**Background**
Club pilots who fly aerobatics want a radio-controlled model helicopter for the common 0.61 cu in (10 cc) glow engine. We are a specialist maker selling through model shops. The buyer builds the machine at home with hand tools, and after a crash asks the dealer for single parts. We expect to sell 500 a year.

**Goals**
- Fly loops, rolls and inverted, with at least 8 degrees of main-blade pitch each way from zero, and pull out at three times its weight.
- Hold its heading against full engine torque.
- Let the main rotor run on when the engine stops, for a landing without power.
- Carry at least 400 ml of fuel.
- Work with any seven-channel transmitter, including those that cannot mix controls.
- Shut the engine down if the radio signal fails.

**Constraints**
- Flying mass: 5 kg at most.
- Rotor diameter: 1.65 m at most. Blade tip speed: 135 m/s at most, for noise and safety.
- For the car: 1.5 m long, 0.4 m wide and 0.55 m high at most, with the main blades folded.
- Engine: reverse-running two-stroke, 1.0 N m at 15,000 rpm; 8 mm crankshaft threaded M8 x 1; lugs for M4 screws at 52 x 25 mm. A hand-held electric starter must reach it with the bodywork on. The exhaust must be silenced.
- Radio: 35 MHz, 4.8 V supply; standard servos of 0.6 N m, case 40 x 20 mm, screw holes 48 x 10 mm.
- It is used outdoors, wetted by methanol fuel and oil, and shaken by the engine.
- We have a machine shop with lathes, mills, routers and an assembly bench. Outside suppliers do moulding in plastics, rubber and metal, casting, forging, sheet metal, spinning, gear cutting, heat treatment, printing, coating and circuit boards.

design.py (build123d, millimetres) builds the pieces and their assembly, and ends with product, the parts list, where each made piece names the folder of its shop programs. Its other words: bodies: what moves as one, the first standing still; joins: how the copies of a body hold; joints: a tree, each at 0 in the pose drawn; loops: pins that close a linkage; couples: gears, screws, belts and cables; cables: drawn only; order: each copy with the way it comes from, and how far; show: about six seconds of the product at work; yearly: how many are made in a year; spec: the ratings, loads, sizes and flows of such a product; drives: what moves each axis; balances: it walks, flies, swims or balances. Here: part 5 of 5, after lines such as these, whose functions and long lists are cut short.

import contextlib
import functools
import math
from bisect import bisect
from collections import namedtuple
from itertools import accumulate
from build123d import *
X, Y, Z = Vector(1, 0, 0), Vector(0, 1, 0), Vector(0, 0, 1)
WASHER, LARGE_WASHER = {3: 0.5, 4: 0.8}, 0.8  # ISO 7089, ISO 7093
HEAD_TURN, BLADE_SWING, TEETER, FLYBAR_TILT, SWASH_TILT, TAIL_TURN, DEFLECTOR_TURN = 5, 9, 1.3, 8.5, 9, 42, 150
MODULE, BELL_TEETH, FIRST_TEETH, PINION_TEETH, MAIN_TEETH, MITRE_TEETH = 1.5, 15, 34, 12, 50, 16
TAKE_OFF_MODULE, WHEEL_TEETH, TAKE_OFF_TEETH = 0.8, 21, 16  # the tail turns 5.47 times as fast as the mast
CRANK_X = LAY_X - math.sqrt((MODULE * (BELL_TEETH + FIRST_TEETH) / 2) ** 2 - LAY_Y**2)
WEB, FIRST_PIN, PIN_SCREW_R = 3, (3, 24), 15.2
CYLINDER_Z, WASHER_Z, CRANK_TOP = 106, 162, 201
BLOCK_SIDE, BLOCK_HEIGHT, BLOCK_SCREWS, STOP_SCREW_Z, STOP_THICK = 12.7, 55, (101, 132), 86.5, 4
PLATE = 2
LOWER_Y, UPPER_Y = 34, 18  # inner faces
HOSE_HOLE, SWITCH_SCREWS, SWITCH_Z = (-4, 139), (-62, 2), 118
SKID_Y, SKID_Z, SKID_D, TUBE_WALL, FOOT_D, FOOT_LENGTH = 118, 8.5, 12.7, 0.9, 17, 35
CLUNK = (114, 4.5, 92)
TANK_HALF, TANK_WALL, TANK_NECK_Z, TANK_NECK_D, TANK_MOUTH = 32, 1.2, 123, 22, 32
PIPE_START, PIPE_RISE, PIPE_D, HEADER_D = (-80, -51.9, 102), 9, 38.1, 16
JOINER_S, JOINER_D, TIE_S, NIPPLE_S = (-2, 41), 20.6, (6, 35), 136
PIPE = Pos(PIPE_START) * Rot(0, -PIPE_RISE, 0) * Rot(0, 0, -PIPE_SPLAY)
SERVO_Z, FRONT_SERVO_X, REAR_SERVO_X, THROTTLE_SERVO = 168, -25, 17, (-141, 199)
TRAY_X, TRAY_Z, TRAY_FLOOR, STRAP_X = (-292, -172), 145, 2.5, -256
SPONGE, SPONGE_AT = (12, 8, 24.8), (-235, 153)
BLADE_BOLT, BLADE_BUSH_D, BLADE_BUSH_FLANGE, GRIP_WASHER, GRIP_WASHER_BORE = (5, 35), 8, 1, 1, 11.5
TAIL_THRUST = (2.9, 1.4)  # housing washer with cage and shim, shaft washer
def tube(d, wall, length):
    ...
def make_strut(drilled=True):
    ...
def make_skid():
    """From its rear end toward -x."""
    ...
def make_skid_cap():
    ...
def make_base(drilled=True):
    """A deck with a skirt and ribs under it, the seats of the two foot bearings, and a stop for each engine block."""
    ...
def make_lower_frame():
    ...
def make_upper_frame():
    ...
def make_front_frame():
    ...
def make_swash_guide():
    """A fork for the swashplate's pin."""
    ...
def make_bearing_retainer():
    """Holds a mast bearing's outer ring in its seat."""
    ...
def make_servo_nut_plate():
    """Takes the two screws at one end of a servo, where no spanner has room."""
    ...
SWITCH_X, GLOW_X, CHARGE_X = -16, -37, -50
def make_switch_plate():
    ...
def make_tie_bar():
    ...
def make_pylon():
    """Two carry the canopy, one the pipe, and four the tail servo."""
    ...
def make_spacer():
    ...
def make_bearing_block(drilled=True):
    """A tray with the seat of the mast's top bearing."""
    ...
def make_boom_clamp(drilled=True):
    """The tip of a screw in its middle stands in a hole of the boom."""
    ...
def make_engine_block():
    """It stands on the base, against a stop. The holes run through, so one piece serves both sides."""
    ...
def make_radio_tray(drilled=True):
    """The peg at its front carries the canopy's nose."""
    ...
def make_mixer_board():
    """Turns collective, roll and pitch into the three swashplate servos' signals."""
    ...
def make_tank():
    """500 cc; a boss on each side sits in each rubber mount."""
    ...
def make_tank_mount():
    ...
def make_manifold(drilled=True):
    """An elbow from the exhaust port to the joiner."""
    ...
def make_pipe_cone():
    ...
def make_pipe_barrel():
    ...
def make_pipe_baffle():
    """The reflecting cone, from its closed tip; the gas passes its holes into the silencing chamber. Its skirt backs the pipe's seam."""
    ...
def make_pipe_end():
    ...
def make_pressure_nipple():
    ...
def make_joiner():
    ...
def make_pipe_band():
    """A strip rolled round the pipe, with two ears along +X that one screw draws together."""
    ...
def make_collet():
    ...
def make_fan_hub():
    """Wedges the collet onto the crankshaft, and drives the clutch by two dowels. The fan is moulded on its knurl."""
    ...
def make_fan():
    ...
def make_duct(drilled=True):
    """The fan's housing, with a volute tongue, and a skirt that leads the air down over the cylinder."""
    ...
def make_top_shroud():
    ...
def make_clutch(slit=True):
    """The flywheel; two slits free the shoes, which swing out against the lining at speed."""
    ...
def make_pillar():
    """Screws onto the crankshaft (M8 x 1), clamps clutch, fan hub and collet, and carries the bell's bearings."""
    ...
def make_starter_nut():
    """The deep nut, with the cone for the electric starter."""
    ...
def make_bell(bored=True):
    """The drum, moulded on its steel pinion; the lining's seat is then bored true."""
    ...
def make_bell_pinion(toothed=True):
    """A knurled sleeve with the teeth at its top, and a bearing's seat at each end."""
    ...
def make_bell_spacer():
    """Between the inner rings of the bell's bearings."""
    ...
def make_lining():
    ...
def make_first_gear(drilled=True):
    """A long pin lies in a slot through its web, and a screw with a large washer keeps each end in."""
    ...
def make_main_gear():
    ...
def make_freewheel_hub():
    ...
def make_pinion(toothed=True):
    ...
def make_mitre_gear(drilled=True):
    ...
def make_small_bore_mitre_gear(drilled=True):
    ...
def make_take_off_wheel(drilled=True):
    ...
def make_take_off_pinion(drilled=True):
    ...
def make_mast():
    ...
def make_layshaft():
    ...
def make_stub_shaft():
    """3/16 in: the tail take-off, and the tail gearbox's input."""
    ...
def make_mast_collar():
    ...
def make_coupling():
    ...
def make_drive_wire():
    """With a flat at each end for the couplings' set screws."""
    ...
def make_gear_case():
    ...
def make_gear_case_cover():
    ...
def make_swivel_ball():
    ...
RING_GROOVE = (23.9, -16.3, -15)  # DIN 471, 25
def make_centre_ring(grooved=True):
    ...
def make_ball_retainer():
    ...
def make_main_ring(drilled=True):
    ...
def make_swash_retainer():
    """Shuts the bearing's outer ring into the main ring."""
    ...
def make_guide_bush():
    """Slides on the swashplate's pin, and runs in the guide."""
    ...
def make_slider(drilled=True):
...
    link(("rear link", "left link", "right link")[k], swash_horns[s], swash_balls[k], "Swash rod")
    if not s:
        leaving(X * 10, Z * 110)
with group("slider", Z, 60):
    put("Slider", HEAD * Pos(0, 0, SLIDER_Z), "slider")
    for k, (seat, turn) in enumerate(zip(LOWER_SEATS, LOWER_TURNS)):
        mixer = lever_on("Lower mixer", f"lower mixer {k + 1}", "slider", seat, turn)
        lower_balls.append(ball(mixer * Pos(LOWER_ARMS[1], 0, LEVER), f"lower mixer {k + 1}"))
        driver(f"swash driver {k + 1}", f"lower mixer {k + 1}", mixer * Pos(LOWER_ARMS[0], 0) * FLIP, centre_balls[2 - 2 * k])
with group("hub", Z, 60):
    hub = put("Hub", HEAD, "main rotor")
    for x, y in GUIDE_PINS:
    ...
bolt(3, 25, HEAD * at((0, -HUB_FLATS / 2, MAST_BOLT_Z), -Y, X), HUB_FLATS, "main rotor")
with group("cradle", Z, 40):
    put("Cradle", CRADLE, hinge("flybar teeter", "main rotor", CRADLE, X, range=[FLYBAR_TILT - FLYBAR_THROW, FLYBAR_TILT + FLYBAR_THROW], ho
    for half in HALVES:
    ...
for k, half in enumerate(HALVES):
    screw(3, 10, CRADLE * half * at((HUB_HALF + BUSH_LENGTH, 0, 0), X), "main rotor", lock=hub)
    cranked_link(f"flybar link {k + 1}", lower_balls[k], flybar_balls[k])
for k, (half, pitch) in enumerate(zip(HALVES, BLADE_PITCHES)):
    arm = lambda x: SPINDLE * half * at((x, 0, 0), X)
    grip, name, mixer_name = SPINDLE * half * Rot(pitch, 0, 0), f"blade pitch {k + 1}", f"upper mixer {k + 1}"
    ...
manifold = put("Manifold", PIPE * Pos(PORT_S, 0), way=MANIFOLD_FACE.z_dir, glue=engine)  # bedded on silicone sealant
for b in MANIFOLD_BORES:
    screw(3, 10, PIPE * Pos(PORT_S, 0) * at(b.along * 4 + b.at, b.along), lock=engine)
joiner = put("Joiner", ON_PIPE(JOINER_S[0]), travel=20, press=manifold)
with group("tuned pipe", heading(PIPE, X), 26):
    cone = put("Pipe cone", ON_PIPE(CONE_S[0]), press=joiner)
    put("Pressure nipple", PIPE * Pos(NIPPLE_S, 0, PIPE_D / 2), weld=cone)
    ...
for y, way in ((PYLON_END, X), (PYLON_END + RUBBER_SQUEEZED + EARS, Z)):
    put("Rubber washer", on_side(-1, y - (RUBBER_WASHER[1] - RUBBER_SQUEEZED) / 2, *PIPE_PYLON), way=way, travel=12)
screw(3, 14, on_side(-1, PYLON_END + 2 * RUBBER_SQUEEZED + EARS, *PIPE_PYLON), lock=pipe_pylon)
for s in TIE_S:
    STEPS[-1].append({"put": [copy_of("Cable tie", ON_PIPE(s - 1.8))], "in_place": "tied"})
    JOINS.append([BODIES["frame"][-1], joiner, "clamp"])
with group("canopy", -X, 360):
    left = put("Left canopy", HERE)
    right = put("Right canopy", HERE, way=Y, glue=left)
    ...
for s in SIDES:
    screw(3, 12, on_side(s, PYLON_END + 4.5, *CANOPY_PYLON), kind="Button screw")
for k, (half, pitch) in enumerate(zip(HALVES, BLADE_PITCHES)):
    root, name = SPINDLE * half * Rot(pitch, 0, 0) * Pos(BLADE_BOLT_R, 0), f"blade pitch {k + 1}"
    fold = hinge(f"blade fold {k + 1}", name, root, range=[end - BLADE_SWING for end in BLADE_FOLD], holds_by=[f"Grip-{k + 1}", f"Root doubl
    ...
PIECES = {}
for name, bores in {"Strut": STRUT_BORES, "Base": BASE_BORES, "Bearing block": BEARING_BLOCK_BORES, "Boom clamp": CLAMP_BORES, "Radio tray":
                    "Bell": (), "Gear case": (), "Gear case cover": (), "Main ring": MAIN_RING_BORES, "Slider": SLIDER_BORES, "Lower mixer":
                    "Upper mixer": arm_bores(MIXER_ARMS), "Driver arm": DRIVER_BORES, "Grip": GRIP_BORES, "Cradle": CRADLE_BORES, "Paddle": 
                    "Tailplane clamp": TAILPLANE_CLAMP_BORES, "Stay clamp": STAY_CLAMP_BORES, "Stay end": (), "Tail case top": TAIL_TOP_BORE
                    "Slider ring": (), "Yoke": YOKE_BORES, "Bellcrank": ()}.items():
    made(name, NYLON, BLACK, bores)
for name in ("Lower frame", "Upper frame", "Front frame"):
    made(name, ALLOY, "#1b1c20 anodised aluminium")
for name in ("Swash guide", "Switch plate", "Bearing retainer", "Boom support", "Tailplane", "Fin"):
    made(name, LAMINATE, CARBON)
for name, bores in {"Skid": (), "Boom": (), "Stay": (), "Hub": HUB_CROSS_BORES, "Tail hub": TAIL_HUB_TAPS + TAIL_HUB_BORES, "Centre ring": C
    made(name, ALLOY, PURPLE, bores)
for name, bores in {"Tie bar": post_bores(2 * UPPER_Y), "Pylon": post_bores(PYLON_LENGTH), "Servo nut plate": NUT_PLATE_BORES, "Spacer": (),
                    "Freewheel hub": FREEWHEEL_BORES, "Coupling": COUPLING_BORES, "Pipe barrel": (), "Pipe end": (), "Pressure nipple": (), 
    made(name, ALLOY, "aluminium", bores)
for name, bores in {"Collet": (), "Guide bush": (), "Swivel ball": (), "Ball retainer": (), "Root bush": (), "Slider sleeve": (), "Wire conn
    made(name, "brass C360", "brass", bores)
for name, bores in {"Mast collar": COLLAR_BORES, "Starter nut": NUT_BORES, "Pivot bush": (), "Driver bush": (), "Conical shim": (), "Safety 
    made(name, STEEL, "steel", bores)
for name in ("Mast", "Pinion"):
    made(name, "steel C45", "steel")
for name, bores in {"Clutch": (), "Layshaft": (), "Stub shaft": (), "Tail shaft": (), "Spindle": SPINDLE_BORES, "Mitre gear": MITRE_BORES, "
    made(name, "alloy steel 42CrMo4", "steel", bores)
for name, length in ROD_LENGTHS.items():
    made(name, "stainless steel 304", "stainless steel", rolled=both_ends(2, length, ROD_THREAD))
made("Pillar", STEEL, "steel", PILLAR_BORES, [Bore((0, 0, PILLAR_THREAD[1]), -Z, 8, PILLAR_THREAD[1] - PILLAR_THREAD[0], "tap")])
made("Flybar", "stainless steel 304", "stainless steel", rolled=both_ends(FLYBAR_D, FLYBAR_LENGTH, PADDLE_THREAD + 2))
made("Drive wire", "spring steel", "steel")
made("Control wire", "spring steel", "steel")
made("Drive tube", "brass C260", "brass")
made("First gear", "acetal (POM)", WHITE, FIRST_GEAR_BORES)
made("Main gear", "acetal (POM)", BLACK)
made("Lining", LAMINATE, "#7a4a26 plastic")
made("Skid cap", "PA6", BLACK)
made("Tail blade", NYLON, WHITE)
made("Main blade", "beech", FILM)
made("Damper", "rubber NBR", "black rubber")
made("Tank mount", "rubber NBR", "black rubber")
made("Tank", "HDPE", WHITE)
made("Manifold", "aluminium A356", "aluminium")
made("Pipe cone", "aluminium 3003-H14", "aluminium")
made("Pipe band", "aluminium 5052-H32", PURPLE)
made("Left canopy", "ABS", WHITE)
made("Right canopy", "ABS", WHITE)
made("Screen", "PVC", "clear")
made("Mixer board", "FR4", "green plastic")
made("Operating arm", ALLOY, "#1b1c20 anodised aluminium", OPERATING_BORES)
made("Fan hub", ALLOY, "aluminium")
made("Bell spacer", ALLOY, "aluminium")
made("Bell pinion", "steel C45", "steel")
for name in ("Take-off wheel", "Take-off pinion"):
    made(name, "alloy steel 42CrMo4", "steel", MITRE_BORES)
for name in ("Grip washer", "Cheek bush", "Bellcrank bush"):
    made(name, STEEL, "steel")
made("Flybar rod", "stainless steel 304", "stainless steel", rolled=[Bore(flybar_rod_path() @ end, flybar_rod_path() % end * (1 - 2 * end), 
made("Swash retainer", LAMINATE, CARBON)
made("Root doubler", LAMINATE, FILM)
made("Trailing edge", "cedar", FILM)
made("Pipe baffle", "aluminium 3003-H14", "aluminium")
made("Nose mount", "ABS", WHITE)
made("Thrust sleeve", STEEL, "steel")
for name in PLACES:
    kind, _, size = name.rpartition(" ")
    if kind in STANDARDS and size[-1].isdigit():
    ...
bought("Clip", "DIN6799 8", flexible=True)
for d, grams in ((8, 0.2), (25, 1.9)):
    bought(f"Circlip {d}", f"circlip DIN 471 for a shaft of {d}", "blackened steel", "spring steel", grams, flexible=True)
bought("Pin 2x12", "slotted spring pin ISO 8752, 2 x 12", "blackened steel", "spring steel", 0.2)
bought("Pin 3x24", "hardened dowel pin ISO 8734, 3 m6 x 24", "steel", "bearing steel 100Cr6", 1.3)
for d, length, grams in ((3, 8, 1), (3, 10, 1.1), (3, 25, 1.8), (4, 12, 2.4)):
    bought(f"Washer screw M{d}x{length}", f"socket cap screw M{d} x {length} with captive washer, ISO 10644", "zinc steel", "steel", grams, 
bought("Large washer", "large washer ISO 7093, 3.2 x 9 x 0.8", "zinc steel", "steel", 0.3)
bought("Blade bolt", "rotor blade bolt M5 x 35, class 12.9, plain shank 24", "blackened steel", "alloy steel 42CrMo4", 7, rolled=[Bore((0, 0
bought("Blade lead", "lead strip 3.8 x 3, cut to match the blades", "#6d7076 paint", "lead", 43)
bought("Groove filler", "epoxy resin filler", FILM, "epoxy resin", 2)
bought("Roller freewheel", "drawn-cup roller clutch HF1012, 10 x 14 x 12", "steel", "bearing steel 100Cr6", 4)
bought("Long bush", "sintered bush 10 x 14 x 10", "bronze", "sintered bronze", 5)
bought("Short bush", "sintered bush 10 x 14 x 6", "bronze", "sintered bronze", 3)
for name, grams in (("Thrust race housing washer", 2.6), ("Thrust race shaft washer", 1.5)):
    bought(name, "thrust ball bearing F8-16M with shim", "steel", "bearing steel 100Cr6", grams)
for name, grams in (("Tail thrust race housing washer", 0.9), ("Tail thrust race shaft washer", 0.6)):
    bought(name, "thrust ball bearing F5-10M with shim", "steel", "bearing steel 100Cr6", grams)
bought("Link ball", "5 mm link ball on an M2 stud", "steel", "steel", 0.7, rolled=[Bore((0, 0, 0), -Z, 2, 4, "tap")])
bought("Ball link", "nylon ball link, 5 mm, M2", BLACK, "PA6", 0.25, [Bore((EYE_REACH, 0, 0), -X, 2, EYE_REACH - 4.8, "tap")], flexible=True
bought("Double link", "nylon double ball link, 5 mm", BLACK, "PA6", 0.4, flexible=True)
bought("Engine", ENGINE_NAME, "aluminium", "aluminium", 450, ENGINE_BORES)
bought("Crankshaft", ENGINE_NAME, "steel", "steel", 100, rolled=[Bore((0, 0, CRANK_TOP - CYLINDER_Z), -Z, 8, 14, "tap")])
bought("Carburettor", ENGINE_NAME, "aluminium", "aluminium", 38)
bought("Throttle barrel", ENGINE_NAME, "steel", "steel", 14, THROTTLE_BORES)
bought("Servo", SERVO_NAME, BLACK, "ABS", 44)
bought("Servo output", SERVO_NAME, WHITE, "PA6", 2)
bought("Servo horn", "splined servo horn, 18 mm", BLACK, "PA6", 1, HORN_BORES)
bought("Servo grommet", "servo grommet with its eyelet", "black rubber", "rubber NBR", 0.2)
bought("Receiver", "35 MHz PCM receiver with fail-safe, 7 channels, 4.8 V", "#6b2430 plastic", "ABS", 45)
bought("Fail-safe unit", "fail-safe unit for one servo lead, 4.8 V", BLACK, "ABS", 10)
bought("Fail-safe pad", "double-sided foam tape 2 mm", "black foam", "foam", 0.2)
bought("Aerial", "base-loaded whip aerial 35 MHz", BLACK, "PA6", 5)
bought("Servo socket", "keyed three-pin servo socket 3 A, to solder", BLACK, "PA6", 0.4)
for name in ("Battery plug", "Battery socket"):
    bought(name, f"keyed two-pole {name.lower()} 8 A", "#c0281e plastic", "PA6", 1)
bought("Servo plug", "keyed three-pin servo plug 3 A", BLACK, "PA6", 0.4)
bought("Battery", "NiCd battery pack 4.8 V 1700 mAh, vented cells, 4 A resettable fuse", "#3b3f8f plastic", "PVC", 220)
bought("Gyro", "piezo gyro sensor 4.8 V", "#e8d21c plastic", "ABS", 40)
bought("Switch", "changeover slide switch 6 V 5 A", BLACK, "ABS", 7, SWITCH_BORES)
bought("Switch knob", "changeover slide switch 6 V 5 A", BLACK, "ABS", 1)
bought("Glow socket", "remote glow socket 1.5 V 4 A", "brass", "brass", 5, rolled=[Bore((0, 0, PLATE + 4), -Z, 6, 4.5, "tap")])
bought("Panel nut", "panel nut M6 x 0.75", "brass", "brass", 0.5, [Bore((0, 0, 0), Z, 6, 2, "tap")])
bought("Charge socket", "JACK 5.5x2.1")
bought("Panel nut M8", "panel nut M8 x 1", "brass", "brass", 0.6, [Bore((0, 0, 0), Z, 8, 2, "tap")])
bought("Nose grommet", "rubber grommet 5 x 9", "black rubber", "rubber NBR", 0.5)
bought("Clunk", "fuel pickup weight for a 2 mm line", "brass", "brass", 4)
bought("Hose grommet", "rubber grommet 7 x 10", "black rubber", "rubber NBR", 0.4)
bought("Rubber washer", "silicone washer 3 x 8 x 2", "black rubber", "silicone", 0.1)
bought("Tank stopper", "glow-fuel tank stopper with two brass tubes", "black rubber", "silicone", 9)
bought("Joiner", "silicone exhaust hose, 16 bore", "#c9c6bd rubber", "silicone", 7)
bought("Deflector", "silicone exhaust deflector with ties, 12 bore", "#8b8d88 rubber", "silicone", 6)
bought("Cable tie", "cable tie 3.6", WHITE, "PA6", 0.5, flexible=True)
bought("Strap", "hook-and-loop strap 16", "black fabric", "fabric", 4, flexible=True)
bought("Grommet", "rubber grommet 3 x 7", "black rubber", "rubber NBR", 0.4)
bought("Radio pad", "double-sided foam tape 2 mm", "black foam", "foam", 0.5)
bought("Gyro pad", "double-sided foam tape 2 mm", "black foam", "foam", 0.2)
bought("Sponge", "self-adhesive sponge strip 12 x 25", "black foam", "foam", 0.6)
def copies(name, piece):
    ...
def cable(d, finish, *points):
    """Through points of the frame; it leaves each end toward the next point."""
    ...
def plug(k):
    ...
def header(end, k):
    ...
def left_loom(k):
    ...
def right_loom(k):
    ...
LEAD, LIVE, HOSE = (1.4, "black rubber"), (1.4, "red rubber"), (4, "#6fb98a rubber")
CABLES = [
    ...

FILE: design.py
    cable(1, "black rubber", (STRAP_X + RECEIVER[0] / 2, 15, 160), (-222, 16, 160), (-217, 28, 164), (-209, 37, 160), (-190, 37.5, 139), (-120, 37.5, 122), (-92, 37.5, 92), (-81, 41, 66), (-80.5, 74, 56.5),
          (-82.5, 97, 40.5), (-86, 110, 25), (-96, 117, 18.5), (-112, SKID_Y, 15.8), (-128, SKID_Y, 15.6), (-144, SKID_Y, 15.8), (-163, SKID_Y, 20.4), (-178, SKID_Y, 28), (-183.2, SKID_Y, 29.5)),
    *(cable(*LEAD, *plug(2 + k)[::-1], (-220, 6.5 * k - 2, 186), *header(-1, k)) for k in (-1, 0, 1)),
    cable(*LEAD, (FRONT_SERVO_X, -7.5, 138), (FRONT_SERVO_X, -7.5, 136), (-30, -15, 129), *left_loom(1), (-179, -35, 172), (-185, -19, 181), *header(1, -1)),
    cable(*LEAD, (FRONT_SERVO_X, 7.5, 138), (FRONT_SERVO_X, 7.5, 136), (-30, 0, 131), (-37, -15, 131), *left_loom(0), (-178, -33, 175), (-185, -11, 184), *header(1, 0)),
    cable(*LEAD, (REAR_SERVO_X, 62, 138), (REAR_SERVO_X, 62, 135), (10, 55, 130), (-4, 44, 130), (-16, 42, 133), *right_loom(2), (-178, 41, 152), (-184, 34, 173), (-186, 19, 181), *header(1, 1)),
    cable(*LEAD, (THROTTLE_SERVO[0], 5.5, 189), (THROTTLE_SERVO[0], 5.5, 187), (-150, 5, 181), (-190, 4, 188), (-206, -8, 196), (-224, -19, 197), (-246, -15, 188), (-261, -7, 177.5), (-266, -7, 177.5)),
    cable(*LEAD, *plug(4)[::-1], (-240, 5, 185), (-254, 7, 180), (-261, 7, 177.5), (-266, 7, 177.5)),
    cable(*LEAD, (95.5, 6, 232), (91, 6, 232), (80, 22, 224), (50, 39, 203), (35, 44, 170), (32, 45, 140), (18, 47, 127), (-15, 48, 135), *right_loom(5), (-191, 47, 155), (-210, 33, 180), (-225, 14, 190), *plug(5)),
    cable(*LEAD, (95.5, -6, 232), (91, -6, 232), (80, -22, 224), (48, -34, 204), (30, -41, 190), (REAR_SERVO_X + 5, -41, 174), (REAR_SERVO_X + 3, -38, 170), (REAR_SERVO_X + 3, -33.5, 170)),

    cable(1.6, "red rubber", (GLOW_X, 45, 114), (GLOW_X, 45, 110), (-52, 45, 96), (-76, 44, 92), (-100, 42, 93), (-150, 31, 97), (-176, 14, 104), (-175, 1, 106), (CRANK_X - 87, 0, CYLINDER_Z)),
    cable(1.6, "black rubber", (GLOW_X - 2.8, 48, 115.2), (GLOW_X - 5, 48, 111), (-58, 47, 104), (-68, 42, BLOCK_SCREWS[0]), (CRANK_X + BLOCK_SIDE / 2 + 3.5, 39, BLOCK_SCREWS[0])),
    cable(*HOSE, (24, 4.5, TANK_NECK_Z), (17, 5.5, TANK_NECK_Z), (3, 14, 123), (-10, 18, 123), (-38, 19, 123), (-62, 19, 137), (-80, 21, 143), (-94, 24, 134), (-96, 30, 110), (-94, 43, 70), (-77, 56, 35),
          (-84, 61, 20), (-97, 60, 16), (-109, 55, 23), (-107, 42, 48), (-98, 29, 72), (-103, 25, 110), (-103, 23, 136), (-95, 21, 147), (-82, 20, 151), (-69, 13, 149), (-63, 0, 147), (-69, -13, 145),
          (-82, -18, 144), (-97, -17, 144), spot(CARB, *FUEL_NIPPLE)),
    cable(*HOSE, spot(PIPE, NIPPLE_S, 0, PIPE_D / 2 + 8), spot(PIPE, NIPPLE_S, 0, PIPE_D / 2 + 11), (44, -57, 162), (34, -55, 167), (23, -55, 161), (17, -55, 145), (6, -50, 139), (-3, -42, 139),
          (HOSE_HOLE[0], -LOWER_Y - PLATE / 2, HOSE_HOLE[1]), (-3, -27, 136), (5, -17, 125), (14, -7, TANK_NECK_Z), (20, -4.5, TANK_NECK_Z), (24, -4.5, TANK_NECK_Z)),
    cable(*HOSE, (46, 4.5, TANK_NECK_Z), (52, 4.5, TANK_NECK_Z), (76, 4.5, 108), (100, 4.5, CLUNK[2]), Vector(CLUNK) - X * 4),
    cable(3.2, "brass", (46, -4.5, TANK_NECK_Z), (50, -4.5, TANK_NECK_Z), (66, -4.5, 140), (70, -4.5, 169)),  # the stopper's pressure tube, bent up to the air space
]

if __name__ == "__main__":
    assembly = Compound(children=[
        *copies("Base", make_base()),  # Base
        *copies("Bearing 6000 inner ring", make_inner_ring("6000")),  # Bearing 6000 inner ring
        *copies("Bearing 6000 outer ring", make_outer_ring("6000")),  # Bearing 6000 outer ring
        *copies("Bearing 626 inner ring", make_inner_ring("626")),  # Bearing 626 inner ring
        *copies("Bearing 626 outer ring", make_outer_ring("626")),  # Bearing 626 outer ring
        *copies("Bearing retainer", make_bearing_retainer()),  # Bearing retainer
        *copies("Tapping screw 2.2x6.5", make_tapping_screw(6.5)),  # Tapping screw 2.2x6.5
        *copies("Strut", make_strut()),  # Strut
        *copies("Screw M3x16", make_cap_screw(3, 16)),  # Screw M3x16
        *copies("Skid", make_skid()),  # Skid
        *copies("Skid cap", make_skid_cap()),  # Skid cap
        *copies("Aerial", make_aerial()),  # Aerial
        *copies("Set screw M3x4", make_set_screw(3, 4)),  # Set screw M3x4
        *copies("Freewheel hub", make_freewheel_hub()),  # Freewheel hub
        *copies("Roller freewheel", tube(14, 2, 12)),  # Roller freewheel
        *copies("Long bush", tube(14, 1.99, 10)),  # Long bush
        *copies("Short bush", tube(14, 1.99, 6)),  # Short bush
        *copies("Main gear", make_main_gear()),  # Main gear
        *copies("Screw M3x8", make_cap_screw(3, 8)),  # Screw M3x8
        *copies("Mast", make_mast()),  # Mast
        *copies("Clip", make_e_clip()),  # Clip
        *copies("Layshaft", make_layshaft()),  # Layshaft
        *copies("Take-off wheel", make_take_off_wheel()),  # Take-off wheel
        *copies("Mitre gear", make_mitre_gear()),  # Mitre gear
        *copies("Set screw M3x3", make_set_screw(3, 3)),  # Set screw M3x3
        *copies("Bearing 686 inner ring", make_inner_ring("686")),  # Bearing 686 inner ring
        *copies("Bearing 686 outer ring", make_outer_ring("686")),  # Bearing 686 outer ring
        *copies("First gear", make_first_gear()),  # First gear
        *copies("Pin 3x24", make_dowel(*FIRST_PIN)),  # Pin 3x24
        *copies("Large washer", tube(9, 2.9, LARGE_WASHER)),  # Large washer
        *copies("Button screw M3x6", make_button_screw(6)),  # Button screw M3x6
        *copies("Pinion", make_pinion()),  # Pinion
        *copies("Pin 2x12", make_spring_pin(2, 12)),  # Pin 2x12
        *copies("Stub shaft", make_stub_shaft()),  # Stub shaft
        *copies("Take-off pinion", make_take_off_pinion()),  # Take-off pinion
        *copies("Small bore mitre gear", make_small_bore_mitre_gear()),  # Small bore mitre gear
        *copies("Bearing R3 inner ring", make_inner_ring("R3")),  # Bearing R3 inner ring
        *copies("Bearing R3 outer ring", make_outer_ring("R3")),  # Bearing R3 outer ring
        *copies("Coupling", make_coupling()),  # Coupling
        *copies("Gear case", make_gear_case()),  # Gear case
        *copies("Gear case cover", make_gear_case_cover()),  # Gear case cover
        *copies("Bearing block", make_bearing_block()),  # Bearing block
        *copies("Swash guide", make_swash_guide()),  # Swash guide
        *copies("Mast collar", make_mast_collar()),  # Mast collar
        *copies("Upper frame", make_upper_frame()),  # Upper frame
        *copies("Tie bar", make_tie_bar()),  # Tie bar
        *copies("Boom clamp", make_boom_clamp()),  # Boom clamp
        *copies("Screw M3x45", make_cap_screw(3, 45)),  # Screw M3x45
        *copies("Nut M3", make_nut(3)),  # Nut M3
        *copies("Boom", make_boom()),  # Boom
        *copies("Drive tube", make_drive_tube()),  # Drive tube
        *copies("Control tube", make_control_tube()),  # Control tube
        *copies("Boom support", make_boom_support()),  # Boom support
        *copies("Control wire", make_control_wire()),  # Control wire
        *copies("Drive wire", make_drive_wire()),  # Drive wire
        *copies("Tail shaft", make_tail_shaft()),  # Tail shaft
        *copies("Bearing spacer", make_bearing_spacer()),  # Bearing spacer
        *copies("Tail case base", make_tail_case_base()),  # Tail case base
        *copies("Tail case top", make_tail_case_top()),  # Tail case top
        *copies("Screw M2x8", make_cap_screw(2, 8)),  # Screw M2x8
        *copies("Fin", make_fin()),  # Fin
        *copies("Slider sleeve", make_slider_sleeve()),  # Slider sleeve
        *copies("Slider ring", make_slider_ring()),  # Slider ring
        *copies("Bearing 688 inner ring", make_inner_ring("688")),  # Bearing 688 inner ring
        *copies("Bearing 688 outer ring", make_outer_ring("688")),  # Bearing 688 outer ring
        *copies("Yoke", make_yoke()),  # Yoke
        *copies("Circlip 8", make_circlip(SLEEVE_GROOVE[0], 1.5, 0.8)),  # Circlip 8
        *copies("Pivot bush", make_pivot_bush()),  # Pivot bush
        *copies("Bellcrank", make_bellcrank()),  # Bellcrank
        *copies("Bellcrank bush", make_bellcrank_bush()),  # Bellcrank bush
        *copies("Screw M3x30", make_cap_screw(3, 30)),  # Screw M3x30
        *copies("Screw M3x12", make_cap_screw(3, 12)),  # Screw M3x12
        *copies("Tail hub", make_tail_hub()),  # Tail hub
        *copies("Bearing 684 inner ring", make_inner_ring("684")),  # Bearing 684 inner ring
        *copies("Bearing 684 outer ring", make_outer_ring("684")),  # Bearing 684 outer ring
        *copies("Tail thrust race housing washer", make_tail_thrust_housing_washer()),  # Tail thrust race housing washer
        *copies("Tail thrust race shaft washer", tube(9.8, 2.4, TAIL_THRUST[1])),  # Tail thrust race shaft washer
        *copies("Thrust sleeve", make_thrust_sleeve()),  # Thrust sleeve
        *copies("Screw M4x20", make_cap_screw(4, 20)),  # Screw M4x20
        *copies("Tail grip half", make_tail_grip_half()),  # Tail grip half
        *copies("Link ball", make_link_ball()),  # Link ball
        *copies("Tail blade", make_tail_blade()),  # Tail blade
        *copies("Screw M3x18", make_cap_screw(3, 18)),  # Screw M3x18
        *copies("Driver arm", make_driver_arm()),  # Driver arm
        *copies("Stud M2x10", make_stud(2, 10)),  # Stud M2x10
        *copies("Ball link", make_ball_link()),  # Ball link
        *copies("Driver bush", make_driver_bush()),  # Driver bush
        *copies("Screw M2x16", make_cap_screw(2, 16)),  # Screw M2x16
        *copies("Wire connector", make_wire_connector()),  # Wire connector
        *copies("Short rod", make_short_rod()),  # Short rod
        *copies("Set screw M2x3", make_set_screw(2, 3)),  # Set screw M2x3
        *copies("Engine", make_engine()),  # Engine
        *copies("Crankshaft", make_crankshaft()),  # Crankshaft
        *copies("Carburettor", make_carburettor()),  # Carburettor
        *copies("Throttle barrel", make_throttle_barrel()),  # Throttle barrel
        *copies("Engine block", make_engine_block()),  # Engine block
        *copies("Screw M4x16", make_cap_screw(4, 16)),  # Screw M4x16
        *copies("Duct", make_duct()),  # Duct
        *copies("Collet", make_collet()),  # Collet
        *copies("Fan", make_fan()),  # Fan
        *copies("Fan hub", make_fan_hub()),  # Fan hub
        *copies("Pin 3x12", make_dowel(3, 12)),  # Pin 3x12
        *copies("Top shroud", make_top_shroud()),  # Top shroud
        *copies("Clutch", make_clutch()),  # Clutch
        *copies("Pillar", make_pillar()),  # Pillar
        *copies("Bell", make_bell()),  # Bell
        *copies("Bell pinion", make_bell_pinion()),  # Bell pinion
        *copies("Bell spacer", make_bell_spacer()),  # Bell spacer
        *copies("Lining", make_lining()),  # Lining
        *copies("Starter nut", make_starter_nut()),  # Starter nut
        *copies("Radio tray", make_radio_tray()),  # Radio tray
        *copies("Mixer board", make_mixer_board()),  # Mixer board
        *copies("Servo socket", make_servo_socket()),  # Servo socket
        *copies("Radio pad", block(60, 34, PAD)),  # Radio pad
        *copies("Receiver", make_receiver()),  # Receiver
        *copies("Fail-safe pad", block(*FAIL_SAFE[:2], PAD)),  # Fail-safe pad
        *copies("Fail-safe unit", block(*FAIL_SAFE, 1)),  # Fail-safe unit
        *copies("Servo plug", make_servo_plug()),  # Servo plug
        *copies("Battery", block(*BATTERY, 2)),  # Battery
        *copies("Battery socket", make_battery_socket()),  # Battery socket
        *copies("Battery plug", block(8, 4, 14)),  # Battery plug
        *copies("Strap", make_strap()),  # Strap
        *copies("Front frame", make_front_frame()),  # Front frame
        *copies("Sponge", block(*SPONGE)),  # Sponge
        *copies("Servo", make_servo()),  # Servo
        *copies("Servo output", make_servo_output()),  # Servo output
        *copies("Servo grommet", make_servo_grommet()),  # Servo grommet
        *copies("Servo nut plate", make_servo_nut_plate()),  # Servo nut plate
        *copies("Screw M3x10", make_cap_screw(3, 10)),  # Screw M3x10
        *copies("Servo horn", make_servo_horn()),  # Servo horn
        *copies("Tank", make_tank()),  # Tank
        *copies("Clunk", make_clunk()),  # Clunk
        *copies("Tank stopper", make_tank_stopper()),  # Tank stopper
        *copies("Tank mount", make_tank_mount()),  # Tank mount
        *copies("Spacer", make_spacer()),  # Spacer
        *copies("Lower frame", make_lower_frame()),  # Lower frame
        *copies("Button screw M3x25", make_button_screw(25)),  # Button screw M3x25
        *copies("Pylon", make_pylon()),  # Pylon
        *copies("Button screw M3x8", make_button_screw(8)),  # Button screw M3x8
        *copies("Hose grommet", make_hose_grommet()),  # Hose grommet
        *copies("Screw M3x25", make_cap_screw(3, 25)),  # Screw M3x25
        *copies("Washer screw M3x8", make_washer_screw(3, 8)),  # Washer screw M3x8
        *copies("Washer screw M3x10", make_washer_screw(3, 10)),  # Washer screw M3x10
        *copies("Washer screw M3x25", make_washer_screw(3, 25)),  # Washer screw M3x25
        *copies("Washer screw M4x12", make_washer_screw(4, 12)),  # Washer screw M4x12
        *copies("Switch plate", make_switch_plate()),  # Switch plate
        *copies("Switch", make_switch()),  # Switch
        *copies("Switch knob", make_switch_knob()),  # Switch knob
        *copies("Screw M2x6", make_cap_screw(2, 6)),  # Screw M2x6
        *copies("Glow socket", make_glow_socket()),  # Glow socket
        *copies("Panel nut", make_panel_nut(6)),  # Panel nut
        *copies("Charge socket", make_charge_socket()),  # Charge socket
        *copies("Panel nut M8", make_panel_nut(8)),  # Panel nut M8
        *copies("Stay clamp", make_stay_clamp()),  # Stay clamp
        *copies("Tailplane clamp", make_tailplane_clamp()),  # Tailplane clamp
        *copies("Tailplane", make_tailplane()),  # Tailplane
        *copies("Screw M3x14", make_cap_screw(3, 14)),  # Screw M3x14
        *copies("Stay", make_stay()),  # Stay
        *copies("Stay end", make_stay_end()),  # Stay end
        *copies("Gyro pad", block(*GYRO[:2], PAD)),  # Gyro pad
        *copies("Gyro", make_gyro()),  # Gyro
        *copies("Centre ring", make_centre_ring()),  # Centre ring
        *copies("Swivel ball", make_swivel_ball()),  # Swivel ball
        *copies("Ball retainer", make_ball_retainer()),  # Ball retainer
        *copies("Main ring", make_main_ring()),  # Main ring
        *copies("Bearing 6805 inner ring", make_inner_ring("6805")),  # Bearing 6805 inner ring
        *copies("Bearing 6805 outer ring", make_outer_ring("6805")),  # Bearing 6805 outer ring
        *copies("Swash retainer", make_swash_retainer()),  # Swash retainer
        *copies("Circlip 25", make_circlip(RING_GROOVE[0], 3, 1.2)),  # Circlip 25
        *copies("Pin 3x20", make_dowel(3, 20)),  # Pin 3x20
        *copies("Guide bush", make_guide_bush()),  # Guide bush
        *copies("Swash rod", make_swash_rod()),  # Swash rod
        *copies("Slider", make_slider()),  # Slider
        *copies("Lower mixer", make_lower_mixer()),  # Lower mixer
        *copies("Hub", make_hub()),  # Hub
        *copies("Pin 2x35", make_dowel(2, 35)),  # Pin 2x35
        *copies("Damper", make_damper()),  # Damper
        *copies("Spindle", make_spindle()),  # Spindle
        *copies("Cradle", make_cradle()),  # Cradle
        *copies("Operating arm", make_operating_arm()),  # Operating arm
        *copies("Flybar", make_flybar()),  # Flybar
        *copies("Set screw M3x8", make_set_screw(3, 8)),  # Set screw M3x8
        *copies("Flybar rod", make_flybar_rod()),  # Flybar rod
        *copies("Paddle", make_paddle()),  # Paddle
        *copies("Head rod", make_head_rod()),  # Head rod
        *copies("Conical shim", make_conical_shim()),  # Conical shim
        *copies("Grip", make_grip()),  # Grip
        *copies("Grip spacer", make_grip_spacer()),  # Grip spacer
        *copies("Grip washer", make_grip_washer()),  # Grip washer
        *copies("Cheek bush", make_cheek_bush()),  # Cheek bush
        *copies("Thrust race housing washer", make_thrust_housing_washer()),  # Thrust race housing washer
        *copies("Thrust race shaft washer", make_thrust_shaft_washer()),  # Thrust race shaft washer
        *copies("Safety washer", make_safety_washer()),  # Safety washer
        *copies("Screw M4x10", make_cap_screw(4, 10)),  # Screw M4x10
        *copies("Upper mixer", make_upper_mixer()),  # Upper mixer
        *copies("Double link", make_double_link()),  # Double link
        *copies("Manifold", make_manifold()),  # Manifold
        *copies("Joiner", make_joiner()),  # Joiner
        *copies("Pipe cone", make_pipe_cone()),  # Pipe cone
        *copies("Pipe baffle", make_pipe_baffle()),  # Pipe baffle
        *copies("Pressure nipple", make_pressure_nipple()),  # Pressure nipple
        *copies("Pipe barrel", make_pipe_barrel()),  # Pipe barrel
        *copies("Pipe end", make_pipe_end()),  # Pipe end
        *copies("Pipe band", make_pipe_band()),  # Pipe band
        *copies("Deflector", make_deflector()),  # Deflector
        *copies("Rubber washer", make_rubber_washer()),  # Rubber washer
        *copies("Cable tie", make_cable_tie()),  # Cable tie
        *copies("Left canopy", make_left_canopy()),  # Left canopy
        *copies("Right canopy", make_right_canopy()),  # Right canopy
        *copies("Screen", make_screen()),  # Screen
        *copies("Screw M2x4", make_cap_screw(2, 4)),  # Screw M2x4
        *copies("Nut M2", make_nut(2)),  # Nut M2
        *copies("Nose mount", make_nose_mount()),  # Nose mount
        *copies("Nose grommet", make_nose_grommet()),  # Nose grommet
        *copies("Grommet", make_grommet()),  # Grommet
        *copies("Button screw M3x12", make_button_screw(12)),  # Button screw M3x12
        *copies("Main blade", make_main_blade()),  # Main blade
        *copies("Trailing edge", make_trailing_edge()),  # Trailing edge
        *copies("Blade lead", make_blade_lead()),  # Blade lead
        *copies("Groove filler", make_groove_filler()),  # Groove filler
        *copies("Root doubler", make_root_doubler()),  # Root doubler
        *copies("Root bush", make_root_bush()),  # Root bush
        *copies("Blade bolt", make_cap_screw(*BLADE_BOLT)),  # Blade bolt
        *copies("Nut M5", make_nut(5)),  # Nut M5
    ])


def flying(turns, collective, pitch, roll, rudder, throttle):
    horns = {"left servo": collective - pitch / 2 + roll, "right servo": pitch / 2 + roll - collective, "rear servo": collective + pitch}
    return {"move": {"main gear": -360 * turns, **{name: round(turn - HORN_TURNS[name], 1) for name, turn in horns.items()}, "tail pitch": rudder, "throttle": throttle,
                     "flybar teeter": FLYBAR_TILT, **UNDER_POWER},
            "seconds": 1.3, "steady": True}


TOTAL_RATIO, GEAR_YIELD = FIRST_TEETH / BELL_TEETH * MAIN_TEETH / PINION_TEETH, 0.92

product = {
    "name": "Morley 60 radio-controlled model helicopter",
    "yearly": 500,
    "pieces": PIECES,
    "bodies": BODIES,
    "joins": JOINS,
    "joints": JOINTS,
    "loops": LOOPS,
    "couples": [{"follows": "layshaft", "drive": "main gear", "ratio": -MAIN_TEETH / PINION_TEETH, "between": [pinion, main_gear]},
                {"follows": "clutch bell", "drive": "layshaft", "ratio": -FIRST_TEETH / BELL_TEETH, "between": [bell_pinion, first_gear]},
                {"follows": "crankshaft", "drive": "clutch bell", "ratio": 1, "friction": True, "between": [clutch, lining]},
                {"follows": "tail drive", "drive": "layshaft", "ratio": -WHEEL_TEETH / TAKE_OFF_TEETH, "between": [take_off, wheel]},
                {"follows": "tail rotor", "drive": "tail drive", "ratio": -1, "between": [tail_output, tail_input]}],
    "drives": [{"joint": "main gear", "by": [engine, crankshaft], "rated": round(0.8 * TOTAL_RATIO * GEAR_YIELD, 1), "peak": round(1.0 * TOTAL_RATIO * GEAR_YIELD, 1), "speed": round(15000 * 6 / TOTAL_RATIO)}, *SERVOS.values()],
    "balances": True,
    "cables": CABLES,
    "order": STEPS[0],
    "show": [flying(0.25, -10, 0, 0, 0, -26), flying(0.75, 22, 0, 0, 20, 28), flying(1.25, 5, -12, 0, 0, 10), flying(1.75, 5, 0, 12, -15, 10), flying(2.25, -20, 0, 0, 0, -28)],
    "spec": {"grams": 4400, "volts": 4.8},
}
